Nurseries, plant research stations and horticultural colleges raise seedlings in trays. Hand watering is uneven and takes hours each day. They need an overhead spray boom that travels along a greenhouse bay on its own track, waters every tray alike, and adds liquid feed on the way. The floor must stay free for trolleys and people. It is ordered from a catalogue and put up by two fitters, so it must arrive in manageable pieces and need only ordinary spare parts.

The air is warm, wet and carries fertiliser salts. Steel roof trusses cross the bay about every 1.5 m, with lower flanges 10 mm thick. The tracks are level. Crops differ in height, so one person must be able to reset the boom by hand. People work nearby: a stop button is needed on the boom and at the bay's end. The control cabinet stands at the aisle and is supplied separately. Some buyers will later lengthen the track, so the drive needs pull in reserve.

| Item | Target or limit |
|---|---|
| Volume | 150 a year |
| Sprayed width | 8 m |
| Clear width between greenhouse posts | 9 m |
| Automatic travel on 6 m of track | at least 3 m |
| Top travel speed | 0.29 m/s |
| Pull available for travel | 500 N |
| Height adjustment | at least 500 mm, hand force at most 100 N |
| Water inlet | G1 (ISO 228), 5 to 6 bar |
| Spray flow | at least 30 L/min |
| Feed dose | 0.2 to 2 % |
| Liquid carried | 22 kg, of which 10 kg concentrate |
| Power | 230 V, 550 W drive |
| Protection | IP55 |
| Dry mass with 6 m of track | at most 250 kg |
| Factory cost without cabinet | at most €4,800 |

---

**What has to be carried**

The boom with its 22 kg of liquid weighs about 770 N. I allow 32 kg for the trolley, so about 110 kg moves, or 1,080 N. At 0.29 m/s that is ½ × 110 × 0.29² = 4.6 J to stop.

**Keeping an 8 m boom level and moving**

1. **Two overhead rails.** Floor rails would block the aisle. A single overhead rail can't resist roll: 10 N at a tip 3.9 m out makes 39 N m. Two pipes 1,000 mm apart resist it with a 39 N change per rail. They are 48.3 × 3.2 mm steel pipe, tied at most every 1,500 mm. With 540 N at mid-span, the moment is 540 × 1.5 / 4 = 203 N m and the stress 42 MPa.

2. **Grooved wheels above, rollers below.** Four acetal wheels on sealed stainless bearings carry the trolley. Four smaller rollers sit 0.5 mm under the pipes, so the trolley can't lift off.

3. **A rope hauls it, from a fixed motor.** Driven wheels would need a friction coefficient of 500 / 1,080 = 0.46 on wet zinc, and would take mains voltage on to a wet trolley. Instead a 5 mm rope runs round a 120 mm pulley.
   - Torque needed: 500 N × 0.06 m = 30 N m. A 0.55 kW, 1,400 rpm motor gives 3.75 N m; through a 30:1 worm at about 70 % that is 79 N m.
   - Speed: 1,400 / 30 × π × 0.12 = 17.6 m/min, or 0.29 m/s.
   - Grip: a spring of 19.3 N/mm, compressed 100 mm, puts about 965 N in each strand at the return pulley. Pulling 500 N toward that end leaves 465 N in the slack strand, a ratio of 2.1. The V-groove holds e^(0.1π / sin 20°) = 2.5.
   - Shaft: pulling toward the drive, the strands carry 1,465 and 965 N. Their 2,430 N act 27.5 mm outside the gearbox bore. That is 67 N m, or 44 MPa in the 25 mm shaft. C45 bears about 250 MPa in rotating bending, or 100 MPa at a sharp shoulder.
   - A slip clutch limits the pull. I set it to 150 N on 6 m of track; longer tracks need more.

4. **Three lines of defence at each end.** A cam on the trolley meets the reversing switch about 400 mm before the rubber buffer, and the overtravel switch about 280 mm before it. A strut leads a blow on the buffer into the end beam.

**Changing height by hand**

5. **Two posts in sleeves, bolted at 200 mm steps.** Powered columns would lift faster, but they work a few times a season and the cost aim doesn't allow them. A hand winch lifts both posts by 4 mm ropes. Its 74 mm drum, 4:1 gear and 180 mm crank need 770 × 0.037 / 4 / 0.18 = 40 N, about 50 N with friction. Without the gear it would be 158 N, over the limit. In use, through-bolts carry the load and the ropes don't.

6. **35 × 35 × 2 mm posts.** If the boom is held by the middle of its pipes in the lowest position, each post sees 75 N at 1,382 mm from the bolt hole beside the sleeve's mouth: 104 N m, or 51 MPa on the drilled section.

**A light span**

7. **A short beam with stayed wings.** A beam over the full 8 m would add about 18 kg of stainless tube. The centre beam is only 2,040 mm of 50 × 50 × 2 mm tube. Beyond it the 25 mm nozzle pipe carries itself, with an 18 mm pipe 84 mm in front and 3 mm rope stays above. The front pipes also feed a nozzle at each tip.

8. **The beam stands on edge.** Brackets and straps then locate on sloping faces and can't turn, and water runs off.

**Water and feed without a pump**

9. **Sixteen nozzles at 500 mm, plus two edge nozzles.** A 1.5 mm tip at 3 bar passes 1.77 mm² × 24.5 m/s × 0.79 = 2.05 L/min, so eighteen pass 37 L/min. Each turret holds three tips to choose from.

10. **A water-driven injector.** An electric dosing pump would need power and flow control on the boom. The injector follows the flow by itself, is rated for 0.2 to 2 %, and takes 2.5 m³/h, or 42 L/min. A regulator before it brings the supply down.

11. **Hose and cable hang in loops.** A hose trolley on one rail travels half as far as the boom and carries the middle of the loops. Only 24 V goes to the boom.

**Making 150 a year in salty air**

12. **Stock sections and flat sheet.** A €15,000 mould would add €100 to each product in its first year. Sawing, laser cutting and bending need no such tooling, which serves the cost aim.
   - Boom: 304 stainless tube and sheet, against feed and drips.
   - Track and trolley: mostly S235, the welded groups hot-dip galvanised. Their closed tubes have drain holes.
   - Wheels, rollers and sheaves: turned acetal, which doesn't rust and spares the zinc.
   - Couplers, plugs, axles and shaft: turned, with tapped holes.
   - Crosses: sawn brass bar, drilled and tapped.

**Bought parts**

- Gearmotor with clutch and encoder, winch, bearings, ropes, beam clamps
- Injector, regulator, filter, solenoid valve, ball valves, fittings, nozzles, tank
- Limit switches, stop buttons, enclosures, hoses

**Putting it up**

1. Hang rods and braces from the trusses. Join the two welded rail ladders with their couplers and raise them.
2. Roll on the trolley, with posts and winch fitted, then the hose trolley. Until step 3 has closed the ends, screw clamps on the rails keep both from rolling off.
3. Bolt on end beams, stops and switches.
4. Fit drive and return, lay and clamp the rope, and draw the spring to 145 mm.
5. Assemble the boom on the ground, lift it to the posts and bolt it.
6. Thread and tighten the stays until the wings are level.
7. Fit injector, valve box, tank and hoses; wire, set the clutch, flush and calibrate.

For service, the valve line comes away after one union nut, one hose clip and the coil's cable. With the lower rollers let down in their slots and the trolley propped up, each wheel comes off with one nut.

**Check against the brief**

| Target | Verdict |
|---|---|
| 150 a year | Met: no piece needs its own mould; the pipe bracket needs only a forming mandrel |
| 8 m sprayed | Met: 16 × 500 mm |
| 9 m clear width | Met: 7.92 m over the edge nozzles |
| 3 m automatic travel | Met: 3.41 m between reversing points |
| 0.29 m/s | Met at 50 Hz |
| 500 N pull | Met by calculation for motor, shaft and rope grip, the last only while the spring is no longer than 158 mm; the gearbox's radial load of 2,430 N is to be confirmed, and the clutch, set to 150 N on 6 m, must be reset to 30 N m |
| 500 mm height, 100 N | Met: 600 mm in four positions, about 50 N |
| G1, 5 to 6 bar | Thread met; pressure to be tested |
| 30 L/min | 37 L/min calculated; line losses to be tested |
| 0.2 to 2 % dose | Met by the injector's rating; to be calibrated |
| 22 kg liquid | Met: 10 L tank, 12 kg in pipes and hoses |
| 230 V, 550 W | Met |
| IP55 | Motor rated IP55; the wired assembly is to be tested |
| Stop buttons | Met: one on the boom's valve box, one on a pendant at the drive end |
| 250 kg | Met on an estimate of 180 kg; to be weighed |
| €4,800 | Not costed: parts and work must be priced before release; choices 5 and 12 serve it |
| Every tray alike | Not shown: the tips' spray angle must be matched to the spraying height and the spread measured |
| Two fitters | A rail ladder weighs about 27 kg; hoists for the joined ladders, trolley and boom are still to be chosen |
| Ordinary spares | Missed for the turned wheels, rollers, sheaves and rope pulleys, and for the valve card: catalogue ones must replace them |
| 10 mm truss flanges | Met: the clamps open 22 mm |
| Wet, salty air | Materials chosen for it; the zinc's life is to be worked out |

**Weak spots**

Besides the spares, one need is missed: a wing that catches something must stop the drive before it bends or hurts anyone, and the model has no trip bars for that yet.

- The wings have no breakaway hinge. One caught near its tip may bend from about 65 N, an estimate to be tested, which is less than the clutch setting. The twist then puts up to 65 × 3,900 / 890 + 33 = 318 N on one post, or 218 MPa, about the proof stress of 304. With people nearby I can't leave it at that: before release the boom needs trip bars along its front and rear that stop the drive and give way, without bending a wing, for as long as the unbraked boom runs on, proved by catching a tip at top speed on a prototype. Their trip force, their give and how far the boom runs on are still to be worked out. They add weight to the wings.
- With the clutch at 500 N for a long track, the post stress with the boom held at its middle rises to about 171 MPa, so the setting should stay as low as the track allows.
- The regulator hangs about 290 mm below the nozzle tips and limits how low the boom can go over a crop. Buyers must still be asked for their least spraying height; for less than 290 mm the regulator must move up.
- There is no brake; the worm's friction holds the boom on level track only.
- The hangers suit trusses at an even 1.5 m. Ties at an even 1,500 mm would leave the hangers 1,548 mm apart across the joint, so the ties of both ladders sit 24 mm nearer to it, and all beam clamps face one way. Real trusses stand only about 1.5 m apart, so their positions must be surveyed first and the ties welded to suit.

design.py (build123d, millimetres) builds the pieces and their assembly, and ends with product, the parts list, where each made piece names the folder of its shop programs. Its other words: bodies: what moves as one, the first standing still; joins: how the copies of a body hold; joints: a tree, each at 0 in the pose drawn; stops: copies that meet at the end of a range; couples: gears, screws, belts and cables; followers: pushed along until they touch; cables: drawn only; order: each copy with the way it comes from, and how far; show: about six seconds of the product at work; stands: false if it is held, hung or bolted down; mounted: what a wall, door or bench holds; carries: the load of its use; yearly: how many are made in a year; spec: the ratings, loads, sizes and flows of such a product; drives: what moves each axis; tools: tool points with their payload; unit: two parts of one bought reducer or screw. Part 1 of 5:

FILE: design.py
"""Overhead greenhouse spray boom with a dosing group, on six metres of its twin-pipe track."""

import math
from functools import cache

from build123d import *


# ---- Centre beam: a square tube set on edge. x runs along the boom, y along the track; heights count from the hanging regulator.
BEAM_Z, BEAM, BEAM_LENGTH = 460, 50, 2040
WALL, CORNER = 2, 4  # square tubes
SHEET, PLATE, HEAVY, THICK = 2, 4, 6, 8  # stainless sheet; steel plate of the track, the trolleys and the pulley brackets
RIDGE = BEAM / math.sqrt(2)  # from the beam's axis to where its faces would meet
RIDGE_DROP = CORNER * (math.sqrt(2) - 1)
SADDLE, SADDLE_LENGTH, SADDLE_BOLT_X = 55, 130, -52
SADDLE_Z = BEAM_Z + (SADDLE - 2 * WALL - BEAM) / math.sqrt(2)  # the beam lies on its two lower walls
CLEAR = {4: 4.5, 6: 6.6, 8: 9, 10: 11, 12: 13.5}  # clearance holes
PITCH, TAP_DRILL = {6: 1, 8: 1.25, 10: 1.5, 12: 1.75}, {6: 5, 8: 6.8, 12: 10.2}
DRILL_POINT = 0.3  # in diameters
CLINCH = {4: (5.4, 7.9, 2), 6: (8.7, 11, 4)}  # shank, body, height
WELD_NUT = (14, 6.5)  # DIN 929 M8: flats, height

# ---- Posts
POST, POST_X, POST_Y, POST_BOTTOM = 35, 445, 20, 502
POST_TOP = 2240
SOCKET, SOCKET_TOP, FOOT_BOLT_Z = 40, 557, 535
SOCKET_Z = SADDLE_Z + SADDLE / math.sqrt(2) - POST_Y
STAY_Z, SPARE_HOLE_Z = 872, 840
HOLE_PITCH = 200
HEIGHT_HOLES = [985 + HOLE_PITCH * k for k in range(7)]
OVERRUN = 5  # the stops lie so far past the end steps, so that the height bolts go in there too
LOWER, RAISE = HOLE_PITCH + OVERRUN, 2 * HOLE_PITCH + OVERRUN  # height range
LOCK_Z = [z + (CLEAR[8] - 8) / 2 for z in HEIGHT_HOLES[4:6]]  # the posts hang on the bolts
GUIDE_T, GUIDE_LEG, GUIDE_LENGTH = 4, 28, 40  # 1.5 a side are left for the sleeve's tolerance, seam and zinc
SLEEVE, SLEEVE_BOTTOM, SLEEVE_TOP = 50, 1600, 2680
CATCH_Z = SLEEVE_BOTTOM + LOWER
CLAMP_Z = SLEEVE_BOTTOM + HOLE_PITCH / 2  # between the places of the lower guides
CAP_TOP = POST_TOP + PLATE
TOP_STOP_Y, TOP_STOP_Z = 13, CAP_TOP + RAISE + 4  # beside the lift rope

# ---- Winch that lifts both posts
WINCH_BAR, WINCH_BAR_Z, WINCH_BOLT_X, BAR_VENT = 30, 1640, 40, (10, 20)  # vent: diameter, place
WINCH_BAR_LENGTH = 2 * POST_X - SLEEVE
DRUM_Z, PINION_Z, WINCH_RATIO, CRANK = 62, 122, 4, 180  # heights over the winch's foot
LIFT_ROPE_D, DRUM_PITCH_D, DRUM_ROPE_Y, ROPE_STUD = 4, 74, 12, (18, 12, 40)  # stud: thread below and above the cap, barrel
LIFT_PER_DEGREE = math.pi * DRUM_PITCH_D / 360  # of the drum
SHEAVE_PITCH_D, SHEAVE_D, SHEAVE_RIM, SHEAVE_HUB, SHEAVE_Z = 80, 88, 14, 28, 2738
SHEAVE_X, CHEEK_GAP = POST_X - SHEAVE_PITCH_D / 2, SLEEVE + 2 * CORNER
SHEAVE_WIDTH, SHEAVE_BORE, SHEAVE_BUSH = CHEEK_GAP - 1, 12.3, (12, 1.5, CHEEK_GAP - 0.3)  # bush: diameter, wall, length
KEEPER = Vector(1, 1).normalized() * ((SHEAVE_D + SHEAVE_BUSH[0]) / 2 + 1)  # a second bush keeps the rope in its groove

# ---- Spray line
PIPE_Z, PIPE_D, FRONT_D, FRONT_Y, PIPE_WALL = 403, 25, 18, -84, 1.5
PIPE_LENGTH = 3800
NOZZLE_PITCH, NOZZLE_HOLE = 500, 10
NOZZLES = 16
NOZZLE_X = [NOZZLE_PITCH * (k - (NOZZLES - 1) / 2) for k in range(NOZZLES)]
TURRET_Y, TURRET_DROP, CAP_SEAT, CAP_LENGTH = -29, 53, 32, 26
TIPS = {"blue": 1.5, "black": 1.2, "yellow": 1}  # orifices; at 3 bar the 18 blue ones pass 37 L/min of the injector's 42
BRACKET_X = [-990, -352, 352, 990]
BRACKET_WIDTH, BRACKET_DROP, BRACKET_BOLT_Y, PIPE_PLAY = 40, 24, 47, 0.7
STRAP_LIP_Z, STRAP_LIP_Y, STRAP_DRAW = 5, 57, 0.3
STRAP_SPACER = (10, 1.5, BEAM_Z + STRAP_LIP_Z - STRAP_DRAW - (PIPE_Z - BRACKET_DROP + SHEET))  # diameter, wall, length
POST_SPACER = (16, 3.5, POST - 2 * WALL - 0.3)
SPACER_X, MAST_X = 1670, 2400
OUTER_SPACER_X, STUB_X = 3080, 3650
STAY_Y, STAY_D, STAY_LOOP, STAY_HOLE = -21.5, 3, 7, 8
STAY_TAIL, TAIL_BESIDE, GRIP_AT, GRIP_LENGTH = 58, 4, 36, 32  # each end is laid back on its rope
MAST_D, MAST_BOTTOM, FORK_Z = 14, PIPE_Z - BRACKET_DROP - 2, 438
MAST_HOLE, BRIDGE_Z, BRIDGE_WIDTH, PIPE_COLLAR = MAST_D + 0.3, PIPE_Z + 13, 28, (45, 15)
SPREAD_Z = 842  # where the upper stay passes the masts
MAST_TOP, STUB_TOP = SPREAD_Z + 13, FORK_Z + 14
EYE_R, EYE_BAR = 14, 4
BUCKLE_EYE, BUCKLE_EYE_R, BUCKLE_BAR, JAW_GAP, JAW_WIDTH = 193, 8, 3, 7, 14
LUG_REACH = 21  # from a mast's axis to the jaw bolt

# ---- Pipe threads to ISO 228: major diameter, pitch, engaged length, bore. They are made up with a setting sealant, which lets each fitting point its way
G = {"1/4": (13.16, 1.337, 9, 6), "3/8": (16.66, 1.337, 10, 10.5), "1/2": (20.96, 1.814, 12, 14), "3/4": (26.44, 1.814, 14, 19), "1": (33.25, 2.309, 16, 25)}
PIPE_TAP_DRILL = {"1/4": 11.8, "3/8": 15.25, "1/2": 19, "3/4": 24.5}
NIPPLE_COLLAR, NIPPLE_SPIGOT = 12, 10
NIPPLES = {"3/8": (FRONT_D, 17.8, 10.5, 2.65), "1/2": (PIPE_D, 24.8, 14, 3.15), "1": (28, 34.5, 21, 4)}  # pipe, collar, bore, width of the thread relief
REACH = {"1/4": 18, "3/8": 20, "3/4": 28, "1": 33}  # centre to face of elbows and tees
VALVE_LENGTH = {"3/8": 60, "1/2": 56, "3/4": 62, "1": 72}
TAIL_HEX, BARB, BARB_GRIP = 9, 30, 0.7
CROSS_MAIN, CROSS_DRAIN, FRONT_CROSS_D = 28, 24, 50
MAIN_CROSS_BAR, LINK_NIPPLE, GAUGE_NIPPLE, EXTENSION = (45, 40), 36, 32, 15  # nipples between their shoulders
CROSS_FRONT, CROSS_LINK = FRONT_CROSS_D / 2 + EXTENSION, -FRONT_Y - FRONT_CROSS_D / 2 - LINK_NIPPLE
CROSS_REAR = MAIN_CROSS_BAR[0] - CROSS_LINK
PIPE_START = CROSS_MAIN + NIPPLE_COLLAR
FRONT_START = CROSS_FRONT + VALVE_LENGTH["3/8"] + NIPPLE_COLLAR
EDGE_DROP = 68

# ---- Feed line behind the beam
FEED_D, FEED_Y, FEED_Z, FEED_START, FEED_BEND, RISER_X = NIPPLES["1"][0], 72, 432, -840, 84, 450
LINE_Z = 820
UNION_LENGTH, UNION_SEAT, UNION_FLANGE, UNION_THREAD = 56, 30, 36, (41.91, 2.309, 12)  # its nut has G1 1/4
RISER_TOP = LINE_Z - REACH["1"] - VALVE_LENGTH["1"] - UNION_LENGTH - NIPPLE_COLLAR
FEED_LUG_X = [-700, 180]
SUPPLY_ANGLE, SUPPLY_D, CABLE_D = 33, 37, 9
FILTER_LENGTH, SOLENOID_HALF, BARREL_LENGTH, CHECK_LENGTH = 128, 55, 150, 56
FILTER_X = RISER_X - REACH["1"] - FILTER_LENGTH / 2
SOLENOID_X = FILTER_X - FILTER_LENGTH / 2 - SOLENOID_HALF
DOWN_X = SOLENOID_X - SOLENOID_HALF - BARREL_LENGTH - CHECK_LENGTH - REACH["1"]
DOWN_Z = LINE_Z - 2 * REACH["1"] - BARREL_LENGTH
DIAPHRAGM_LIFT = 8

# ---- Dosing plate, injector and regulator
LEG, LEG_X, LEG_TOP, LEG_BOLT_Z = 20, [57, 290], 855, [610, 805]
LEG_Y = 12.5
LEG_Z = BEAM_Z + RIDGE - LEG_Y
PANEL_Y = LEG_Y - LEG / 2 - SHEET  # front face
PANEL_X, PANEL_Z, PANEL_DEPTH, PANEL_NOTCH = (-30, 425), (574, 863), 106, (68, 788)
INJECTOR = Vector(262, -75, 888)  # where its axis meets that of its ports
INJECTOR_PORT, INJECTOR_BOLT_X, INJECTOR_BOLT_Z, INJECTOR_BARB = 68, 46, -52, -203
INJECTOR_STROKE = 30
COLUMN_X, COLUMN_NIPPLE = INJECTOR.X + INJECTOR_PORT + REACH["3/4"], 110
TEE_Z = INJECTOR.Z - 2 * REACH["3/4"] - VALVE_LENGTH["3/4"] - COLUMN_NIPPLE
BYPASS_REACH, BYPASS_SWING, OUTLET_SWING, LONG_ELBOW = 22, 25, 35, 46
REGULATOR, REGULATOR_TURN, REGULATOR_D = Vector(372, -210, 53), -45, 100
REGULATOR_PORTS, COUPLING_LENGTH = [(-28, -8, 50), (27, 8, 54)], 36
KNOB_AT, KNOB_WAY = Vector(-46, 8, -32), Vector(-6, 0, -5).normalized()
WIDE_HOSE, NARROW_HOSE, SUCTION_TUBE = (25, 34), (19, 28), (10, 14)  # bore, outside
SUCTION_BARB = 10.4

# ---- Valve box and its card
BOX, BOX_SIZE, BOX_LID, BOX_WALL = Vector(28, 62, PANEL_Z[1]), (110, 80, 45), 12, 3
BOX_SCREW_X, LID_SCREW, GLAND_Z = 45, (48, 33), 28
CARD, CARD_CORNER, CARD_HOLE, CARD_Z, CARD_THICK = (76, 60), 2, (34, 26), 8, 1.6
TERMINALS = {"boom": (-12, -22), "pressure": (-31, 10), "coil": (31, -10), "stop": (6, 24)}  # middles of the sockets
PLUG_PITCH, BUTTON_TRAVEL = 3.5, 4

# ---- Tank and its holder, which leans forward
TANK_X, TANK_LEAN, UPRIGHT, UPRIGHT_X, UPRIGHT_Y, UPRIGHT_TOP = -215, 5, 20, 48, -14, 400
TANK_D, TANK_Y, TANK_Z, TANK_HEIGHT, TANK_NECK, TANK_WALL = 232, -144, -4, 308, 116, 2
CRADLE_T, CRADLE_Z, CRADLE_FOOT, TANK_RECESS = 3, 200, 164, (90, 8)  # foot and recess are round
TANK_STRAP_Z, STRAP_WIDTH, SHELF_Z, SHELF_HALF, SHELF_FRONT, SHELF_PLAY = 160, 17, 392, 66, -220, 0.8
LANCE_D, LANCE_HEAD, LANCE_HOLE, LANCE_Y, LANCE_LEAN, LANCE_TURN = 22, (26, 80), 27.5, -140, 10, -35

# ---- Track
RAIL_Z, RAIL_X, RAIL_D, RAIL_WALL, RAIL_LENGTH, RAIL_SCREW = 2810, 500, 48.3, 3.2, 3000, 25
SPIGOT_PLAY, SPIGOT_LENGTH, SPIGOT_BORE = 0.8, 50, 25
COLLAR, COLLAR_D, CLOCK_HOLE = 6, 48, (3, 6)  # of couplers and plugs; the pipes end on it
RAIL_PIPE = RAIL_LENGTH - 1.5 * COLLAR
SPIGOT_D, SPIGOT_X = RAIL_D - 2 * RAIL_WALL - SPIGOT_PLAY, RAIL_X - SPIGOT_PLAY / 2  # its screw draws it to the rail's inner wall
TIE_Y, TIE_TOP, TIE_NECK, TIE_FLANGE, TIE_HOLE_Z, TIE_CABLE_X = [726, 2226], 40, 12, 42, 8, 330  # the hangers, 24 further out, are 1500 apart across the joint too
GROMMET_D = 20
HANGER_X, HANGER_Y, HANGER_LENGTH = 400, 24, 500
TRUSS_RISE = HANGER_LENGTH - 60  # from a tie to its beam clamp
BRACE, BRACE_T, BRACE_TAB, BRACE_LEG = 30, 1.5, 15, 24
END_HEIGHT, END_FLANGE, END_BEAM_LENGTH = 100, 50, 1120
END_FACE = RAIL_LENGTH + PLATE
STOP_X, STOP_WIDTH, STOP_BOLT_X, BUFFER_LENGTH = 180, 76, 17, 45
STRUT, STRUT_BOLT_X, STRUT_VENT = 30, 27, (10, 25)  # vent: diameter, place
SWITCH_BODY, SWITCH_Z, SWITCH_HOLE, SWITCH_TRAVEL = 30, -90, (10, 38), 6
SWITCH_Y = (40, 160)  # before the last tie: the overtravel switch, and the reversing switch that the cam meets first
PLUNGER_LENGTH, CAM_PUSH, SWITCH_SET = 28, 4, 3  # the switch is set so far up or down

# ---- Trolley
SIDE_X, WHEEL_Y, CROSS, CROSS_Z = 535, 300, 40, 2650
CROSS_Y = (SLEEVE + CROSS) / 2
DECK_Z = CROSS_Z + CROSS / 2
STRUT_RUN = Vector(0, RAIL_LENGTH - PLATE - TIE_Y[1], RAIL_Z - CROSS_Z)  # from behind the buffer to the end beam
STRUT_SLOPE = STRUT_RUN.get_angle(Vector(0, 1, 0))
TRAVEL = TIE_Y[1] - PLATE - BUFFER_LENGTH - CROSS_Y - CROSS / 2  # each way
CAM_X = STOP_X + STOP_WIDTH / 2 + SWITCH_BODY / 2
CAM_TOP = RAIL_Z + SWITCH_Z - PLUNGER_LENGTH + CAM_PUSH
CAM_LENGTH, CAM_RAMP = 400, 60  # it trips the overtravel switch 280 before the buffer
CAM_WIDTH, CAM_SLOPE, CAM_TONGUE = 16, 13, 80  # the rollers stay on it wherever the trolley runs between its rails
GROOVE_R, AXLE_PLAY, END_FLOAT = 26, 0.02, 0.2
SEAT_PRESS = 0.2  # in acetal, which hardly swells in the damp; 25 K of sun take 0.11 of it at the larger seat
BEARINGS = {"6204": (20, 28.6, 47, 14), "6201": (12, 18.4, 32, 10)}  # bore, inner ring, outside, width
HUB_WEB = 14  # between the two bearings of a wheel
WHEEL = dict(tread=90, flange=104, width=44, bearing="6204", shoulder=27, stud=12, screw=8)
ROLLER = dict(tread=50, flange=60, width=36, bearing="6201", shoulder=17.5, stud=10, screw=6)
STUD_LENGTH, STUD_RELIEF = 25, 3.15
STAND_OFF = SIDE_X - RAIL_X
WHEEL_Z = RAIL_Z + (RAIL_D + WHEEL["tread"]) / 2
ROLLER_RISE = (RAIL_D + ROLLER["tread"]) / 2
ROLLER_DROP, ROLLER_SET = ROLLER_RISE + 0.5, 7  # the lower rollers are set in slots; let down, they clear the rail
ROLLER_Z = RAIL_Z - ROLLER_DROP
SIDE_HALF = WHEEL_Y + 36

# ---- Hose trolley and festoon
CARRIER_BASE, CARRIER_FLANGE, CARRIER_HOSE_X, BUMPER_Z = 70, -108, 5, -60  # about the rail's axis
PARKED, CARRIER_SHARE = 500, 0.5  # behind the trolley's middle, its buffer meets the push pad; it covers half the travel
CARRIER_Y = -PARKED - TRAVEL * (1 - CARRIER_SHARE)
BUMPER_Y = PARKED - SIDE_HALF - PLATE - BUFFER_LENGTH
HOSE_BEND, HOSE_GRIP, HANGER_FLAT, HANGER_WRAP, HANGER_WIDTH = 150, 1, 12, 70, 80  # the hose's least radius holds on the hangers and in the parked loops
HANGER_CABLE_X, HANGER_BOLTS = 25, (-24, 38)  # from the hose's axis
HANGER_SPACER = (10, 1.5, SUPPLY_D - HOSE_GRIP)  # diameter, wall, length
HOSE_LUG_Y, HOSE_LUG_Z, HOSE_LUG_REACH = 130, 2660, 52
INLET_Y = TRAVEL + PARKED + HANGER_FLAT + 3 * HOSE_BEND
LOOP_SAG = 1080  # at the far end each loop keeps a quarter of a metre of slack

# ---- Rope drive
ROPE_D, PULLEY_PITCH_D, PULLEY_D, PULLEY_WIDTH, GROOVE_ANGLE, GROOVE_FLOOR = 5, 120, 132, 28, 20, 2.5
ROPE_Z, ROPE_SEAT = RAIL_Z - PULLEY_PITCH_D / 2, 0.53  # radius of a round groove, in rope diameters
TOW_LEG_X, ROPE_GUIDE_BOLT_X = 45, 18
TOW_CLAMP, TOW_HOLES = (150, 40), [Vector(along, across) for along in (-57, -19, 19, 57) for across in (-9, 9)]  # four bolts hold each end of the rope
DRIVE_Y, RETURN_Y, SLIDE_Y = -END_FACE - 115, RAIL_LENGTH - 185, RAIL_LENGTH - 70
GEAR_X, GEAR_WIDTH, GEAR_PILOT, GEAR_CIRCLE, WORM_Z, GEAR_RATIO = 30, 87, 70, 85, 50, 30  # size 50 worm gearbox, bore 25 H7
CASE_X, CLUTCH_NUT = (GEAR_X - 2.5, GEAR_X + GEAR_WIDTH + 2.5), 18
BORE_X = (CASE_X[0], CASE_X[1] + CLUTCH_NUT)
SHAFT_D, SHAFT_SHOULDER, KEY, KEY_SEAT = 25, 32, (8, 7), 4  # keys to ISO 773
KEYS = {"pulley": (0, 22), "gear": (GEAR_X + GEAR_WIDTH / 2, 56)}  # middle, length
MOUNT_BOLT_X, MOUNT_BOLT_Z, TENSION_Z = 72, 20, 18
SPRING = dict(wire=8, outer=64, active_coils=12, free_length=245, fitted_length=145)
YOKE_Y, TENSION_ROD, TENSION_THREADS = END_FACE + SPRING["fitted_length"], 370, (40, 190)  # the long thread takes up all of the slide's travel
SENSOR_R, SENSOR_GAP, SENSOR_LENGTH, MAGNET, MAGNETS, MAGNET_PRESS = 45, 2, 35, (6, 3), 4, 0.15
HOOD_T, HOOD_TAB, HOOD_BOLT, HOOD_SKIRT = 1.5, 34, (20, 10), -70
DRIVE_HOOD, RETURN_HOOD = (-50, 205, 130, 500), (-90, 90, 80, 290)  # left, right, top, length
TERMINAL_BOX_X, TERMINAL_BOX_EAR, EARTH_BOLT, INLET_Z, RELIEF_X = 360, 72, (463, 20), -38, 42
PENDANT_Z, PENDANT_BOX = 700, (70, 56, 70)
MOTOR_RPM, ROPE_PULL = 1400, 500

X, Y, Z, O = Vector(1, 0, 0), Vector(0, 1, 0), Vector(0, 0, 1), Vector(0, 0, 0)
CUT = Mode.SUBTRACT


# ---------------------------------------------------------------- features that many pieces use
def rod(a, b, d, mode=Mode.ADD):
    """A cylinder from a to b."""
    a, b = Vector(a), Vector(b)
    with Locations(Plane(a, z_dir=b - a)):
        Cylinder(d / 2, (b - a).length, align=(Align.CENTER, Align.CENTER, Align.MIN), mode=mode)


def block(low, high, mode=Mode.ADD):
    low, high = Vector(low), Vector(high)
    with Locations((low + high) / 2):
        Box(*(abs(v) for v in high - low), mode=mode)


def hexagon(a, b, across, mode=Mode.ADD):
    a, b = Vector(a), Vector(b)
    with BuildSketch(Plane(a, z_dir=b - a)) as flats:
        RegularPolygon(across / 2, 6, major_radius=False)
    extrude(flats.sketch, (b - a).length, dir=(b - a).normalized(), mode=mode)


def ring(centre, axis, radius, bar):
    with Locations(Plane(centre, z_dir=axis)):
        Torus(radius, bar)


def outline(corners, plane=Plane.XY):
    """A closed sketch through corners (u, v) or (u, v, radius)."""
    with BuildSketch(plane) as shape:
        Polygon(*[c[:2] for c in corners], align=None)
        for c in corners:
            if len(c) > 2:
                fillet(shape.vertices().sort_by_distance((c[0], c[1], 0))[0], c[2])
    return shape.sketch


def rounded(width, height, radius, plane=Plane.XY):
    with BuildSketch(plane) as shape:
        RectangleRounded(width, height, radius)
    return shape.sketch


def turned(profile, mode=Mode.ADD):
    """A profile of (radius, z) or (radius, z, fillet), revolved about z."""
    revolve(outline(profile, Plane.XZ), Axis.Z, mode=mode)


def folded(line, t, plane, radius=None):
    """The section of a bent sheet about its middle line; the inside radius is one thickness unless given."""
    points, radius = [Vector(*p) for p in line], radius or t
    ways = [(b - a).normalized() for a, b in zip(points, points[1:])]
    sides = []
    for side in (1, -1):
        corners = []
        for p, before, after in zip(points, ways[:1] + ways, ways + ways[-1:]):
            corner = p + Z.cross(before + after) * (side * t / 2 / (1 + before.dot(after)))
            turn = before.cross(after).Z * side
            corners.append((corner.X, corner.Y) if abs(turn) < 1e-6 else (corner.X, corner.Y, radius if turn > 0 else radius + t))
        sides.append(corners)
    return outline(sides[0] + sides[1][::-1], plane)


def box_tube(width, height, length, wall=WALL, corner=CORNER):
    """Rectangular hollow section along z, from 0."""
    with BuildSketch() as section:
        RectangleRounded(width, height, corner)
        RectangleRounded(width - 2 * wall, height - 2 * wall, corner - wall, mode=CUT)
    extrude(section.sketch, length)


def round_tube(d, wall, length):
    rod(O, Z * length, d)
    rod(O, Z * length, d - 2 * wall, CUT)


def mitred_tube(size, length, slope, corner=CORNER, both=False):
    """Square tube along z whose foot, or both ends, are cut rising by slope degrees toward +y."""
    with BuildSketch(Plane.XY.offset(-size)) as section:
        RectangleRounded(size, size, corner)
        RectangleRounded(size - 2 * WALL, size - 2 * WALL, corner - WALL, mode=CUT)
    extrude(section.sketch, length + size * (1 + both))
    split(bisect_by=Plane(O, z_dir=Z.rotate(Axis.X, slope)), keep=Keep.TOP)
    if both:
        split(bisect_by=Plane(Z * length, z_dir=Z.rotate(Axis.X, slope)), keep=Keep.BOTTOM)


def through(at, way, d, reach=60):
    """A hole through whatever lies within reach of the point."""
    rod(Vector(at) - Vector(way) * reach, Vector(at) + Vector(way) * reach, d, CUT)


def slotted(a, b, way, d, reach=60):
    """A slot from a to b, like a hole that is drawn along."""
    a, b = Vector(a), Vector(b)
    with BuildSketch(Plane((a + b) / 2, x_dir=b - a, z_dir=way)) as slot:
        SlotCenterToCenter((b - a).length, d)
    extrude(slot.sketch, reach, both=True, mode=CUT)


def drilled(at, way, d, depth):
    """A blind hole that ends in the drill's point."""
    floor = Vector(at) + way * depth
    rod(at, floor, d, CUT)
    with Locations(Plane(floor, z_dir=way)):
        Cone(d / 2, 0, DRILL_POINT * d, align=(Align.CENTER, Align.CENTER, Align.MIN), mode=CUT)


def tapped(at, way, d, depth):
    """A blind thread; its drill goes three pitches further."""
    at = Vector(at)
    rod(at, at + way * depth, d, CUT)
    rod(at, at + way * (depth + 3 * PITCH[d]), TAP_DRILL[d], CUT)


def seat(at, z_dir=Z, x_dir=None):
    """The place of a piece whose z points along z_dir."""
    return Plane(Vector(at), x_dir=x_dir, z_dir=z_dir).location


def spot(place, point=O):
    return (place * Pos(Vector(point))).position


def heading(place, way=Z):
    return spot(place, way) - place.position


# ---------------------------------------------------------------- standard parts
HEX = {4: (7, 2.8, 3.2, 5), 6: (10, 4, 5.2, 7), 8: (13, 5.3, 6.8, 9.2), 10: (16, 6.4, 8.4, 11.4), 12: (18, 7.5, 10.8, 14.4)}  # flats, head, nut, lock nut


def chamfered_hexagon(across, height):
    hexagon(O, Z * height, across)
    edge = across * 0.062
    turned([(0, 0), (across / 2, 0), (across * 0.58, edge), (across * 0.58, height - edge), (across / 2, height), (0, height)], Mode.INTERSECT)


def shank(d, length):
    turned([(0, 0), (d / 2, 0), (d / 2, 0.6 - length), (d / 2 - 0.6, -length), (0, -length)])


@cache
def make_bolt(d, length):
    with BuildPart() as bolt:
        chamfered_hexagon(*HEX[d][:2])
        shank(d, length)
    return bolt.part


@cache
def make_nut(d, lock=False):
    across, _, height, locked = HEX[d]
    with BuildPart() as nut:
        chamfered_hexagon(across, height)
        if lock:
            turned([(0, height), (across * 0.47, height), (across * 0.4, locked), (0, locked)])
        through(O, Z, d)
    return nut.part


@cache
def make_flat_nut(d, across, height):
    """Weld nuts, thin nuts and panel nuts."""
    with BuildPart() as nut:
        chamfered_hexagon(across, height)
        through(O, Z, d)
    return nut.part


@cache
def make_washer(bore, d, t):
    with BuildPart() as washer:
        round_tube(d, (d - bore) / 2, t)
    return washer.part


@cache
def make_round_screw(d, length, head, height):
    """Pan and button head screws."""
    with BuildPart() as screw:
        turned([(0, 0), (head / 2, 0), (head / 2, height * 0.3), (head * 0.42, height * 0.65), (head * 0.22, height), (0, height)])
        shank(d, length)
        hexagon(Z * height * 0.4, Z * height, head * 0.35, CUT)
    return screw.part


@cache
def make_cap_screw(d, length):
    with BuildPart() as screw:
        rod(O, Z * d, {4: 7, 6: 10}[d])
        shank(d, length)
        hexagon(Z * d * 0.45, Z * d, d - 1, CUT)
    return screw.part


@cache
def make_threaded_rod(d, length):
    with BuildPart() as stud:
        shank(d, length)
    return stud.part


@cache
def make_clinch_nut(d):
    neck, body, height = CLINCH[d]
    with BuildPart() as nut:
        turned([(d / 2, -0.9), (neck / 2, -0.9), (neck / 2, 0), (body / 2, 0), (body / 2, height), (d / 2, height)])
    return nut.part


@cache
def make_bearing_ring(name, outer):
    """Of a sealed deep-groove bearing to DIN 625."""
    bore, inner, d, width = BEARINGS[name]
    pitch, row, play = (bore + d) / 2, width / 2, 0.05 * outer
    with BuildPart() as race:
        rod(O, Z * width, d if outer else inner)
        rod(Z * ((width - row) / 2 - play), Z * ((width + row) / 2 + play), pitch + 0.6 * outer, CUT if outer else Mode.ADD)
        rod(O, Z * width, inner + 0.6 if outer else bore, CUT)
    return race.part


@cache
def make_key(length):
    with BuildPart() as key:
        with BuildSketch():
            SlotOverall(length, KEY[0], rotation=90)
        extrude(amount=KEY[1])
    return key.part


@cache
def make_gland(d):
    across, height = {12: (15, 22), 16: (19, 25)}[d]
    with BuildPart() as gland:
        hexagon(O, Z * 3.5, across)
        turned([(0, -8), (d / 2, -8), (d / 2, 5.5), (across * 0.55, 5.5), (across * 0.55, height - 5), (d * 0.48, height), (0, height)])
        through(O, Z, {12: 5, 16: CABLE_D + 0.2}[d])
    return gland.part


@cache
def make_ring_terminal():
    with BuildPart() as terminal:
        rod(O, Z * 0.8, 11)
        block((0, -2.5, 0), (12, 2.5, 0.8))
        rod((10, 0, 2.7), (20, 0, 2.7), 5.2)
        rod((13, 0, 2.7), (20, 0, 2.7), 3.6, CUT)
        through(O, Z, 6.4)
    return terminal.part


@cache
def make_tube_plug(size, corner):
    with BuildPart() as plug:
        extrude(rounded(size, size, corner), 4)
        chamfer(plug.edges().group_by(Axis.Z)[-1], 1)
        extrude(rounded(size - 2 * WALL, size - 2 * WALL, corner - WALL), -12)
        block((4 - size / 2, 4 - size / 2, -12), (size / 2 - 4, size / 2 - 4, 0), CUT)
    return plug.part


# ---------------------------------------------------------------- beam, posts and pipe brackets
@cache
def make_centre_beam():
    with BuildPart() as beam:
        box_tube(BEAM, BEAM, BEAM_LENGTH)
    return beam.part


@cache
def make_saddle():
    """Slides on the beam; its set bolt comes through the top corner."""
    with BuildPart() as saddle:
        box_tube(SADDLE, SADDLE, SADDLE_LENGTH)
        middle = Z * (SADDLE_LENGTH / 2 + SADDLE_BOLT_X)
        rod(middle, middle + (X + Y) * SADDLE, CLEAR[8], CUT)
    return saddle.part


@cache
def make_post_socket():
    with BuildPart() as socket:
        mitred_tube(SOCKET, SOCKET_TOP - SOCKET_Z, -45)
        through(Z * (FOOT_BOLT_Z - SOCKET_Z), Y, CLEAR[8])
    return socket.part


POST_HOLES = [z - POST_BOTTOM for z in (FOOT_BOLT_Z, SPARE_HOLE_Z, STAY_Z, *HEIGHT_HOLES)]


@cache
def make_post():
    with BuildPart() as post:
        box_tube(POST, POST, POST_TOP - POST_BOTTOM)
        for z in POST_HOLES:
            through(Z * z, Y, CLEAR[8])
    return post.part


@cache
def make_post_spacer():
    """Keeps the foot bolt and the eye bolt from crushing the post."""
    with BuildPart() as spacer:
        round_tube(*POST_SPACER)
    return spacer.part


@cache
def make_post_guide():
    """An angle on the post's corner; two pairs guide it in its sleeve, and the lower pair catches it at the lowest setting"""
    corner, end = (POST + GUIDE_T) / 2, POST / 2 + GUIDE_T - GUIDE_LEG
    with BuildPart() as guide:
        extrude(folded([(end, corner), (corner, corner), (corner, end)], GUIDE_T, Plane.XY), GUIDE_LENGTH, dir=Z)
    return guide.part


@cache
def make_post_cap():
    """Closes the post; the lift rope's stud goes into a nut beneath it"""
    with BuildPart() as cap:
        extrude(rounded(POST - WALL, POST - WALL, 3), PLATE)
        through(O, Z, CLEAR[8])
    return cap.part


def pipe_channel(cheek):
    """A channel across both pipes, about the nozzle pipe's axis, with cheeks of the given outline."""
    side, floor = (BRACKET_WIDTH - SHEET) / 2, SHEET / 2 - BRACKET_DROP
    extrude(folded([(-side, 60), (-side, floor), (side, floor), (side, 60)], SHEET, Plane.XZ), 100, both=True)
    extrude(outline(cheek, Plane.YZ), BRACKET_WIDTH, both=True, mode=Mode.INTERSECT)
    through(O, X, PIPE_D + PIPE_PLAY)
    through((0, FRONT_Y, -PIPE_PLAY / 2), X, FRONT_D + PIPE_PLAY)  # the set bolt presses the front pipe to the top of its holes
    through((0, FRONT_Y, floor), Z, CLINCH[6][0], SHEET)


@cache
def make_pipe_bracket():
    """Its vee takes the beam's lower faces."""
    vee, nose, low = BEAM_Z - RIDGE - PIPE_Z, FRONT_Y - 17, -BRACKET_DROP - 1
    with BuildPart() as bracket:
        pipe_channel([(nose, low), (STRAP_LIP_Y, low), (STRAP_LIP_Y, -8, 4), (30, vee + 24, 2), (24, vee + 24), (0, vee, 2), (-24, vee + 24), (-30, vee + 24, 2), (nose, 9, 8)])
        for y in (-BRACKET_BOLT_Y, BRACKET_BOLT_Y):
            through((0, y, -BRACKET_DROP), Z, CLEAR[6], 2 * SHEET)
    return bracket.part


@cache
def make_bracket_strap():
    """Lies on the beam's upper faces; two bolts draw the pipe bracket up to it."""
    peak, lip = RIDGE + SHEET / math.sqrt(2), STRAP_LIP_Z + SHEET / 2
    with BuildPart() as strap:
        extrude(folded([(-STRAP_LIP_Y, lip), (lip - peak, lip), (0, peak), (peak - lip, lip), (STRAP_LIP_Y, lip)], SHEET, Plane.YZ), BRACKET_WIDTH / 2, both=True)
        extrude(rounded(BRACKET_WIDTH, 2 * STRAP_LIP_Y, 5), 2 * RIDGE, mode=Mode.INTERSECT)
        for y in (-BRACKET_BOLT_Y, BRACKET_BOLT_Y):
            through(Y * y, Z, CLEAR[6])
    return strap.part


@cache
def make_strap_spacer():
    """The strap's lip is drawn down on to it."""
    with BuildPart() as spacer:
        round_tube(*STRAP_SPACER)
    return spacer.part


@cache
def make_pipe_spacer():
    """Keeps the two pipes apart beyond the beam; the hole in its floor takes a stay mast."""
    nose, low = FRONT_Y - 17, -BRACKET_DROP - 1
    with BuildPart() as spacer:
        pipe_channel([(nose, low), (20, low), (20, 19, 14), (-20, 19, 20), (nose, 14, 10)])
        through((0, STAY_Y, -BRACKET_DROP), Z, MAST_HOLE, 2 * SHEET)
    return spacer.part


@cache
def make_mast_bridge():
    """Between the cheeks of a pipe spacer, it holds the mast a second time"""
    with BuildPart() as bridge:
        extrude(rounded(BRACKET_WIDTH - 2 * SHEET - 0.3, BRIDGE_WIDTH, 1), SHEET)
        through(O, Z, MAST_HOLE)
    return bridge.part


@cache
def make_pipe_collar():
    """Slit collar that takes the lower stay's pull from the mast into the nozzle pipe"""
    d, width = PIPE_COLLAR
    screw = Vector((d + PIPE_D) / 4, 0, width / 2)
    with BuildPart() as collar:
        round_tube(d, (d - PIPE_D) / 2, width)
        block((0, -0.8, 0), (d, 0.8, width), CUT)
        rod(screw + Y * 6, screw + Y * d, 10.6, CUT)
        rod(screw - Y * 8, screw + Y * 6, 6)
        rod(screw + Y * 6, screw + Y * 12, 9.6)
    return collar.part


PIPE_HOLES = [x - PIPE_START for x in NOZZLE_X if x > 0]


@cache
def make_nozzle_pipe():
    with BuildPart() as pipe:
        round_tube(PIPE_D, PIPE_WALL, PIPE_LENGTH)
        for z in PIPE_HOLES:
            rod(Z * z, Z * z + X * PIPE_D, NOZZLE_HOLE, CUT)
    return pipe.part


@cache
def make_front_pipe():
    """Stiffens and guards the nozzle pipe, and feeds the edge nozzle."""
    with BuildPart() as pipe:
        round_tube(FRONT_D, PIPE_WALL, PIPE_LENGTH)
    return pipe.part


def nipple_profile(size):
    """Outside of a weld nipple from its threaded end; z = 0 is the pipe's end."""
    d, pitch, length, _ = G[size]
    pipe, collar, _, relief = NIPPLES[size]
    root, spigot, end = round(d / 2 - 0.72 * pitch, 1), pipe / 2 - PIPE_WALL - 0.1, NIPPLE_COLLAR + length
    return [(root, end), (d / 2, end - (d / 2 - root)), (d / 2, NIPPLE_COLLAR + relief), (root, NIPPLE_COLLAR + relief), (root, NIPPLE_COLLAR), (collar / 2, NIPPLE_COLLAR), (collar / 2, 0), (spigot, 0), (spigot, 0.5 - NIPPLE_SPIGOT), (spigot - 0.5, -NIPPLE_SPIGOT)]


@cache
def make_weld_nipple(size):
    """Male pipe thread to ISO 228, with a spigot that centres it in the pipe"""
    profile, bore = nipple_profile(size), NIPPLES[size][2] / 2
    with BuildPart() as nipple:
        turned([(bore, profile[0][1]), *profile, (bore, -NIPPLE_SPIGOT)])
    return nipple.part


@cache
def make_feed_pipe():
    """Runs behind the beam and rises to the filter"""
    run, rise = RISER_X - FEED_START, RISER_TOP - FEED_Z
    with BuildPart() as pipe:
        with BuildLine() as path:
            FilletPolyline(O, X * run, X * run + Z * rise, radius=FEED_BEND)
        with BuildSketch(Plane.YZ):
            Circle(FEED_D / 2)
            Circle(FEED_D / 2 - PIPE_WALL, mode=CUT)
        sweep(path=path.line)
    return pipe.part


@cache
def make_feed_lug():
    """From the beam's rear faces to the feed pipe, about the beam's axis"""
    drop = FEED_Z - BEAM_Z
    with BuildPart() as lug:
        extrude(outline([(RIDGE - 16, 16), (RIDGE, 0), (RIDGE - 25, -25), (26, drop - 11, 4), (FEED_Y, drop - 11), (FEED_Y, drop + 11), (RIDGE - 2, 24, 4)]), CRADLE_T)
        through((FEED_Y, drop), Z, FEED_D)
    return lug.part


# ---------------------------------------------------------------- stays
@cache
def make_stay_mast(top=MAST_TOP):
    """Has a lug for a turnbuckle at its foot; the tall one spreads the upper stay"""
    with BuildPart() as mast:
        round_tube(MAST_D, WALL, top - MAST_BOTTOM)
        if top > SPREAD_Z:
            through(Z * (SPREAD_Z - MAST_BOTTOM), X, STAY_HOLE)
    return mast.part


def make_stay_stub():
    return make_stay_mast(STUB_TOP)


@cache
def make_stay_lug():
    """In the flat, about the jaw bolt"""
    mast = LUG_REACH - MAST_D / 2
    with BuildPart() as lug:
        extrude(outline([(mast, -12), (mast, 12), (-11, 11, 10), (-11, -11, 10)]), HEAVY)
        through(O, Z, CLEAR[6])
    return lug.part


@cache
def make_eye_bolt():
    centre = POST_Y - POST / 2 - STAY_Y
    with BuildPart() as eye:
        turned([(0, 0), (9, 0), (9, 3), (5, 8), (0, 8)])
        ring(Z * centre, X, EYE_R, EYE_BAR)
        shank(8, 50)
    return eye.part


@cache
def make_turnbuckle():
    """Jaw and eye, M6; the jaw's bolt is at the origin."""
    with BuildPart() as buckle:
        extrude(outline([(-9, -8, 7), (24, -8, 3), (24, 8, 3), (-9, 8, 7)], Plane.XZ), JAW_WIDTH / 2, both=True)
        block((-10, -JAW_GAP / 2, -9), (16, JAW_GAP / 2, 9), CUT)
        through(O, Y, 6.2)
        extrude(outline([(45, -10, 8), (155, -10, 8), (155, 10, 8), (45, 10, 8)], Plane.XZ), 5, both=True)
        block((57, -6, -5.5), (143, 6, 5.5), CUT)
        rod(X * 20, X * 85, 6)
        rod(X * 115, X * (BUCKLE_EYE - BUCKLE_EYE_R), 5.8)
        ring(X * BUCKLE_EYE, Z, BUCKLE_EYE_R, BUCKLE_BAR)
    return buckle.part


LOOP_INSIDE = STAY_LOOP - STAY_D / 2
BUCKLE_REACH = BUCKLE_EYE + BUCKLE_EYE_R + LOOP_INSIDE - BUCKLE_BAR  # from the jaw's bolt to the middle of the stay's loop
LOWER_RUN = Vector(POST_X - MAST_X + LUG_REACH, 0, STAY_Z - EYE_R - FORK_Z)
UPPER_RUN = Vector(MAST_X - STUB_X + LUG_REACH, 0, SPREAD_Z - FORK_Z)
LOWER_STAY = [X * BUCKLE_REACH, X * (LOWER_RUN.length - LOOP_INSIDE + EYE_BAR)]
UPPER_HALF = [X * POST_X, Vector(MAST_X, 0, SPREAD_Z - STAY_Z), Vector(STUB_X - LUG_REACH, 0, FORK_Z - STAY_Z) + UPPER_RUN.normalized() * BUCKLE_REACH]
UPPER_STAY = [Vector(-p.X, 0, p.Z) for p in UPPER_HALF[::-1]] + UPPER_HALF


def rope_ends(points):
    """Each end point, and the way from it along the rope."""
    return [(end, (after - end).normalized()) for end, after in (points[:2], points[:-3:-1])]


def looped_rope(points):
    """A plain rope through the points. Once it is threaded, each end is looped round its point and laid back."""
    (_, first), (_, last) = rope_ends(points)
    ends = [points[0] + first * (STAY_LOOP - 0.7), *points[1:-1], points[-1] + last * (STAY_LOOP - 0.7)]
    with BuildLine() as path:
        FilletPolyline(*ends, radius=40) if len(ends) > 2 else Line(*ends)
    with BuildSketch(Plane(ends[0], z_dir=first)) as section:
        Circle(STAY_D / 2)
    sweep(section.sketch, path.line)
    for end, way in rope_ends(points):
        beside = end + Y.cross(way) * TAIL_BESIDE
        rod(beside + way * math.sqrt(STAY_LOOP ** 2 - TAIL_BESIDE ** 2), beside + way * STAY_TAIL, STAY_D)
        ring(end, Y, STAY_LOOP, STAY_D / 2 + 0.01)


@cache
def make_lower_stay():
    with BuildPart() as stay:
        looped_rope(LOWER_STAY)
    return stay.part


@cache
def make_upper_stay():
    """From tip to tip, through both masts and the eyes of both posts."""
    with BuildPart() as stay:
        looped_rope(UPPER_STAY)
    return stay.part


@cache
def make_stay_grip():
    """Duplex clip. Rope and tail are passed through it, and two nuts then draw its plate on to them."""
    with BuildPart() as grip:
        extrude(rounded(GRIP_LENGTH, 12, 3), 3, both=True)
        for x in (-GRIP_LENGTH / 4, GRIP_LENGTH / 4):
            hexagon((x, 0, 3), (x, 0, 6), 7)
            rod((x, 0, 6), (x, 0, 8), 4)
        for side in (-1, 1):
            through(Y * side * TAIL_BESIDE / 2, X, STAY_D)
    return grip.part


# ---------------------------------------------------------------- nozzles
@cache
def make_nozzle_body():
    """Pipe clamp, neck, anti-drip valve and the turret's spigot, about the pipe's axis."""
    hub = Z * -TURRET_DROP
    with BuildPart() as body:
        rod(X * -11, X * 11, PIPE_D + 10)
        block((-8, 14, -7), (8, 27, 7))
        rod((0, 22, 7), (0, 22, 10), 8)
        rod((-9, -16, 0), (9, -16, 0), 7)
        rod(O, hub, 20)
        rod(hub - Y * 14, hub + Y * 32, 31)
        hexagon(hub + Y * 32, hub + Y * 52, 31)
        with Locations(seat(hub + Y * 52, Y)):
            Cone(14, 9, 18, align=(Align.CENTER, Align.CENTER, Align.MIN))
        rod(hub, hub + Y * (TURRET_Y - 14), 18)
        through(O, X, PIPE_D)
        rod(O, hub, 8, CUT)
        rod(hub + Y * 20, hub + Y * (TURRET_Y - 5), 9, CUT)
        rod(hub + Y * TURRET_Y, hub + Y * TURRET_Y - Z * 10, 6, CUT)
    return body.part


CAP_WAYS = [Vector(math.sin(math.radians(a)), 0, -math.cos(math.radians(a))) for a in (0, 120, 240)]


def bayonet_lugs(at, across, mode=Mode.ADD):
    rod(at - across * 9, at + across * 9, 4, mode)


@cache
def make_turret():
    """Three outlets about y; the one that points down is fed."""
    with BuildPart() as turret:
        rod(Y * (-14.1 - TURRET_Y), Y * -16, 42)
        fillet(turret.edges().filter_by(GeomType.CIRCLE).sort_by(Axis.Y)[0], 4)
        rod(Y * -16, Y * -19, 24)
        for way in CAP_WAYS:
            rod(O, way * (CAP_SEAT + 8), 14)
            bayonet_lugs(way * (CAP_SEAT + 4), way.cross(Y))
        for way in CAP_WAYS:
            rod(O, way * (CAP_SEAT + 8), 6, CUT)
        rod(Y * 20, Y * -14.1, 18.1, CUT)
    return turret.part


@cache
def make_nozzle_cap(orifice):
    """Quarter-turn cap with its tip."""
    with BuildPart() as cap:
        turned([(0, 0), (11, 0), (11, 14), (8.5, 17), (8.5, CAP_LENGTH - 3), (5, CAP_LENGTH), (0, CAP_LENGTH)])
        extrude(outline([(-15, 0), (15, 0), (15, 10), (10, 20), (-10, 20), (-15, 10)], Plane.XZ), 2.5, both=True)
        turned([(0, 0), (7, 0), (7, 8), (3, 8), (3, 21), (orifice / 2, 23), (orifice / 2, CAP_LENGTH), (0, CAP_LENGTH)], CUT)
        bayonet_lugs(Z * 4, X, CUT)
    return cap.part


@cache
def make_edge_nozzle():
    """Drop stem with an anti-drip valve"""
    d, _, length, bore = G["3/8"]
    with BuildPart() as nozzle:
        rod(Z * length, Z * (10 - EDGE_DROP), d)
        hexagon(O, Z * -8, 22)
        rod(O, Z * -EDGE_DROP, 14)
        bayonet_lugs(Z * (4 - EDGE_DROP), X)
        rod((0, 0, -34), (0, 22, -34), 15)
        hexagon((0, 20, -34), (0, 38, -34), 28)
        rod(Z * length, Z * -EDGE_DROP, 7, CUT)
    return nozzle.part


# ---------------------------------------------------------------- pipe fittings; a port is (way, centre to face, thread, male)
SLANT = Vector(-1, 0, -1).normalized()
PORTS = {
    "Edge elbow": [(-X, REACH["3/8"], "3/8", False), (-Z, REACH["3/8"], "3/8", False)],
    "Feed elbow": [(X, REACH["1"], "1", False), (Z, REACH["1"], "1", False)],
    "Street elbow": [(X, REACH["1"], "1", True), (Z, REACH["1"], "1", False)],
    "Injector elbow": [(X, REACH["3/4"], "3/4", False), (Z, REACH["3/4"], "3/4", False)],
    "Long elbow": [(X, REACH["3/4"], "3/4", False), (-Z, LONG_ELBOW, "3/4", True)],
    "Bypass elbow": [(Z, BYPASS_REACH, "3/4", True), (SLANT, BYPASS_REACH, "3/4", False)],
    "Dosing tee": [(way, REACH["3/4"], "3/4", False) for way in (Z, -Z, -Y)],
    "Manifold tee": [(way, REACH["3/4"], "3/4", way == -Z) for way in (Z, -Z, X)],
    "Front cross": [(Z, CROSS_MAIN, "3/4", False), (-Z, CROSS_DRAIN, "1/2", False), (Y, FRONT_CROSS_D / 2, "1/2", False), *[(way, FRONT_CROSS_D / 2, "3/8", False) for way in (X, -X)]],
    "Main cross": [(X, CROSS_MAIN, "1/2", False), (-X, CROSS_MAIN, "1/2", False), (-Z, CROSS_DRAIN, "1/2", False), (-Y, CROSS_LINK, "1/2", False), (Y, CROSS_REAR, "1/4", False)],
    "Gauge tee": [(way, REACH["1/4"], "1/4", False) for way in (Y, -Y, -X)],
    "Link nipple": [(way, LINK_NIPPLE / 2, "1/2", True) for way in (Z, -Z)],
    "Gauge nipple": [(way, GAUGE_NIPPLE / 2, "1/4", True) for way in (Z, -Z)],
    "Edge extension": [(way, EXTENSION / 2, "3/8", way == Z) for way in (Z, -Z)],
    "Barrel nipple": [(way, BARREL_LENGTH / 2, "1", True) for way in (Z, -Z)],
    "Column nipple": [(way, COLUMN_NIPPLE / 2, "3/4", True) for way in (Z, -Z)],
    "Check valve": [(way, CHECK_LENGTH / 2, "1", way == Z) for way in (Z, -Z)],
    "Filter head": [(way, FILTER_LENGTH / 2, "1", way == -X) for way in (X, -X)],
    "Solenoid valve": [(way, SOLENOID_HALF, "1", False) for way in (X, -X)],
    "Injector body": [(way, INJECTOR_PORT, "3/4", True) for way in (X, -X)],
    **{name: [(way, VALVE_LENGTH[size] / 2, size, way == Z) for way in (Z, -Z)] for name, size in (("Edge valve", "3/8"), ("Drain valve", "1/2"), ("Dosing valve", "3/4"), ("Main valve", "1"))},
}


def port_bosses(ports, start=0):
    for way, face, size, male in ports:
        d, _, length, _ = G[size]
        rod(way * start, way * face, d + 3)
        rod(way * face, way * (face + length), d) if male else rod(way * (face - 9), way * face, d + 7)


def port_bores(ports, start=0):
    for way, face, size, male in ports:
        d, _, length, bore = G[size]
        rod(way * start, way * (face + length), bore, CUT)
        if not male:
            rod(way * (face - length - 1), way * face, d, CUT)


@cache
def make_fitting(name):
    """Elbows and tees."""
    d, _, _, bore = max(G[port[2]] for port in PORTS[name])
    with BuildPart() as fitting:
        Sphere(d / 2 + 3, rotation=(20, 35, 0))
        port_bosses(PORTS[name])
        Sphere(bore / 2 + 1, rotation=(20, 35, 0), mode=CUT)
        port_bores(PORTS[name])
    return fitting.part


@cache
def make_nipple(name):
    with BuildPart() as nipple:
        _, face, size, _ = PORTS[name][0]
        d, _, length, _ = G[size]
        rod(Z * -(face + length), Z * (face + length), d)
        for side in (1, -1):
            hexagon(Z * side * face, Z * side * (face - 10), d + 3)
        rod(Z * -12, Z * 12, d + 3)
        port_bores(PORTS[name])
    return nipple.part


def drilled_ports(ports):
    """Each is drilled until its point meets the others, and tapped."""
    for way, face, size, _ in ports:
        d, _, length, _ = G[size]
        drilled(way * face, -way, PIPE_TAP_DRILL[size], face - 1)
        rod(way * (face - length - 1), way * face, d, CUT)


@cache
def make_main_cross():
    with BuildPart() as cross:
        block((-CROSS_MAIN, -CROSS_LINK, -CROSS_DRAIN), (CROSS_MAIN, CROSS_REAR, MAIN_CROSS_BAR[1] - CROSS_DRAIN))
        drilled_ports(PORTS["Main cross"])
    return cross.part


@cache
def make_front_cross():
    with BuildPart() as cross:
        rod(Z * -CROSS_DRAIN, Z * CROSS_MAIN, FRONT_CROSS_D)
        drilled_ports(PORTS["Front cross"])
    return cross.part


@cache
def make_edge_extension():
    with BuildPart() as extension:
        hexagon(Z * -EXTENSION / 2, Z * EXTENSION / 2, 22)
        port_bosses(PORTS["Edge extension"][:1])
        port_bores(PORTS["Edge extension"])
    return extension.part


@cache
def make_union_socket():
    """Screws on the riser; its cone seats the tail"""
    (d, _, length, bore), (outside, _, engaged) = G["1"], UNION_THREAD
    with BuildPart() as socket:
        hexagon(O, Z * 14, 41)
        turned([(0, 0), (19, 0), (19, UNION_SEAT - engaged - 2), (outside / 2, UNION_SEAT - engaged), (outside / 2, UNION_SEAT), (bore / 2 + 4, UNION_SEAT), (bore / 2, UNION_SEAT - 4), (0, UNION_SEAT - 4)])
        rod(O, Z * (length + 1), d, CUT)
        through(O, Z, bore)
    return socket.part


@cache
def make_union_tail():
    """Screws into the boom valve"""
    d, _, length, bore = G["1"]
    with BuildPart() as tail:
        turned([(bore / 2, UNION_SEAT - 4), (bore / 2 + 5, UNION_SEAT + 1), (19, UNION_SEAT + 1), (19, UNION_FLANGE), (17.3, UNION_FLANGE), (17.3, UNION_LENGTH), (d / 2, UNION_LENGTH), (d / 2, UNION_LENGTH + length), (bore / 2, UNION_LENGTH + length)])
    return tail.part

@cache
def make_union_nut():
    """The only thing that turns when the valve line is fitted or taken out"""
    outside, _, engaged = UNION_THREAD
    with BuildPart() as nut:
        hexagon(Z * (UNION_SEAT - engaged), Z * (UNION_FLANGE + 4), 48)
        rod(O, Z * UNION_FLANGE, outside, CUT)
        through(O, Z, 35)
    return nut.part


@cache
def make_check_valve():
    with BuildPart() as valve:
        port_bosses(PORTS["Check valve"])
        rod(Z * -22, Z * 22, 56)
        with PolarLocations(28, 12):
            Box(5, 5, 36)
        rod(Z * -7, Z * 18, 40, CUT)
        port_bores(PORTS["Check valve"])
        rod(Z * 4, Z * 8, 30)
        block((-21, -1.5, 6), (21, 1.5, 14))
    return valve.part


@cache
def make_flush_cap():
    d, _, length, _ = G["1/2"]
    with BuildPart() as cap:
        hexagon(O, Z * (length + 5), 26)
        rod(O, Z * (length + 1), d, CUT)
    return cap.part


@cache
def make_claw_coupling():
    """Takes a flushing hose under a drain valve."""
    d, _, length, bore = G["1/2"]
    with BuildPart() as coupling:
        rod(O, Z * length, d)
        hexagon(O, Z * -3, 24)
        rod(Z * -3, Z * -8, 35)
        for side in (-1, 1):
            claw = [(15, -3), (23, -3), (23, -18), (17, -18), (17, -14), (20, -14), (20, -8), (15, -8)]
            extrude(outline([(side * x, z) for x, z in claw], Plane.XZ), 5, both=True)
        through(O, Z, bore)
    return coupling.part


def hose_barb(start, hose, bore):
    r = (hose + BARB_GRIP) / 2
    turned([(0, start), (r, start), (r, start + BARB - 4), (hose / 2 - 1, start + BARB), (0, start + BARB)])
    through(O, Z, min(bore, hose - 4), 100)


@cache
def make_hose_tail(size, hose, body=TAIL_HEX):
    """Thread toward -z, barb toward +z; a long body makes it a swivel coupling."""
    d, _, length, bore = G[size]
    with BuildPart() as tail:
        rod(Z * -length, O, d)
        if body > TAIL_HEX:
            turned([(0, 0), (16, 0), (16, 6), (19, 8), (19, body - 9), (20.5, body - 9), (20.5, body - 4), (17, body), (0, body)])
        else:
            hexagon(O, Z * body, d + 4)
        hose_barb(body, hose, bore)
    return tail.part


@cache
def make_inlet_tail():
    """Its nut draws the inlet valve against the inlet plate"""
    d, _, length, bore = G["1"]
    with BuildPart() as tail:
        hexagon(O, Z * INLET_NUT, 41)
        rod(O, Z * (length - 2), d, CUT)
        hose_barb(INLET_NUT, WIDE_HOSE[0], bore)
    return tail.part


@cache
def make_hose_clip(hose):
    with BuildPart() as clip:
        rod(O, Z * 12, hose + 2)
        rod((hose / 2 + 4, -9, 6), (hose / 2 + 4, 9, 6), 9)
        hexagon((hose / 2 + 4, 9, 6), (hose / 2 + 4, 14, 6), 7)
        through(O, Z, hose)
    return clip.part


def ball_size(size):
    return G[size][3] * 0.8 + 2


@cache
def make_valve_body(name):
    """Ball valve along z, its stem along x."""
    _, half, size, _ = PORTS[name][0]
    d = G[size][0]
    with BuildPart() as body:
        port_bosses(PORTS[name])
        rod(Z * (12 - half), Z * (half - 12), 2 * ball_size(size) + 6)
        hexagon(Z * -half, Z * (10 - half), d + 7.5)
        hexagon(Z * half, Z * (half - 8), d + 4)
        rod(O, X * (ball_size(size) + 10), 14)
        with Locations(Rot(0, 90, 0)):
            Sphere(ball_size(size) + 0.1, mode=CUT)
        rod(O, X * 60, 8.1, CUT)
        port_bores(PORTS[name])
    return body.part


@cache
def make_valve_handle(size, lever):
    """Ball, stem and a lever that lies along the bore, or a butterfly handle."""
    top = ball_size(size) + 10.5
    with BuildPart() as handle:
        with Locations(Rot(0, 90, 0)):
            Sphere(ball_size(size))
        through(O, Z, G[size][3])
        rod(X * (G[size][3] / 2 + 1), X * (top + 6), 8)
        rod(X * top, X * (top + 5), 16)
        if lever > 80:
            extrude(outline([(top, 0), (top, -14), (top + 26, -48), (top + 26, -lever), (top + 33, -lever), (top + 33, -48), (top + 3, -12), (top + 3, 0)], Plane.XZ), 7, both=True)
        elif lever:
            extrude(outline([(-7, 0), (-8, -lever, 5), (8, -lever, 5), (7, 0)], Plane.YZ.offset(top + 1)), 7, dir=X)
        else:
            extrude(outline([(top + 1, -21, 3), (top + 14, -23, 3), (top + 7, 0), (top + 14, 23, 3), (top + 1, 21, 3)], Plane.XZ), 3.5, both=True)
    return handle.part
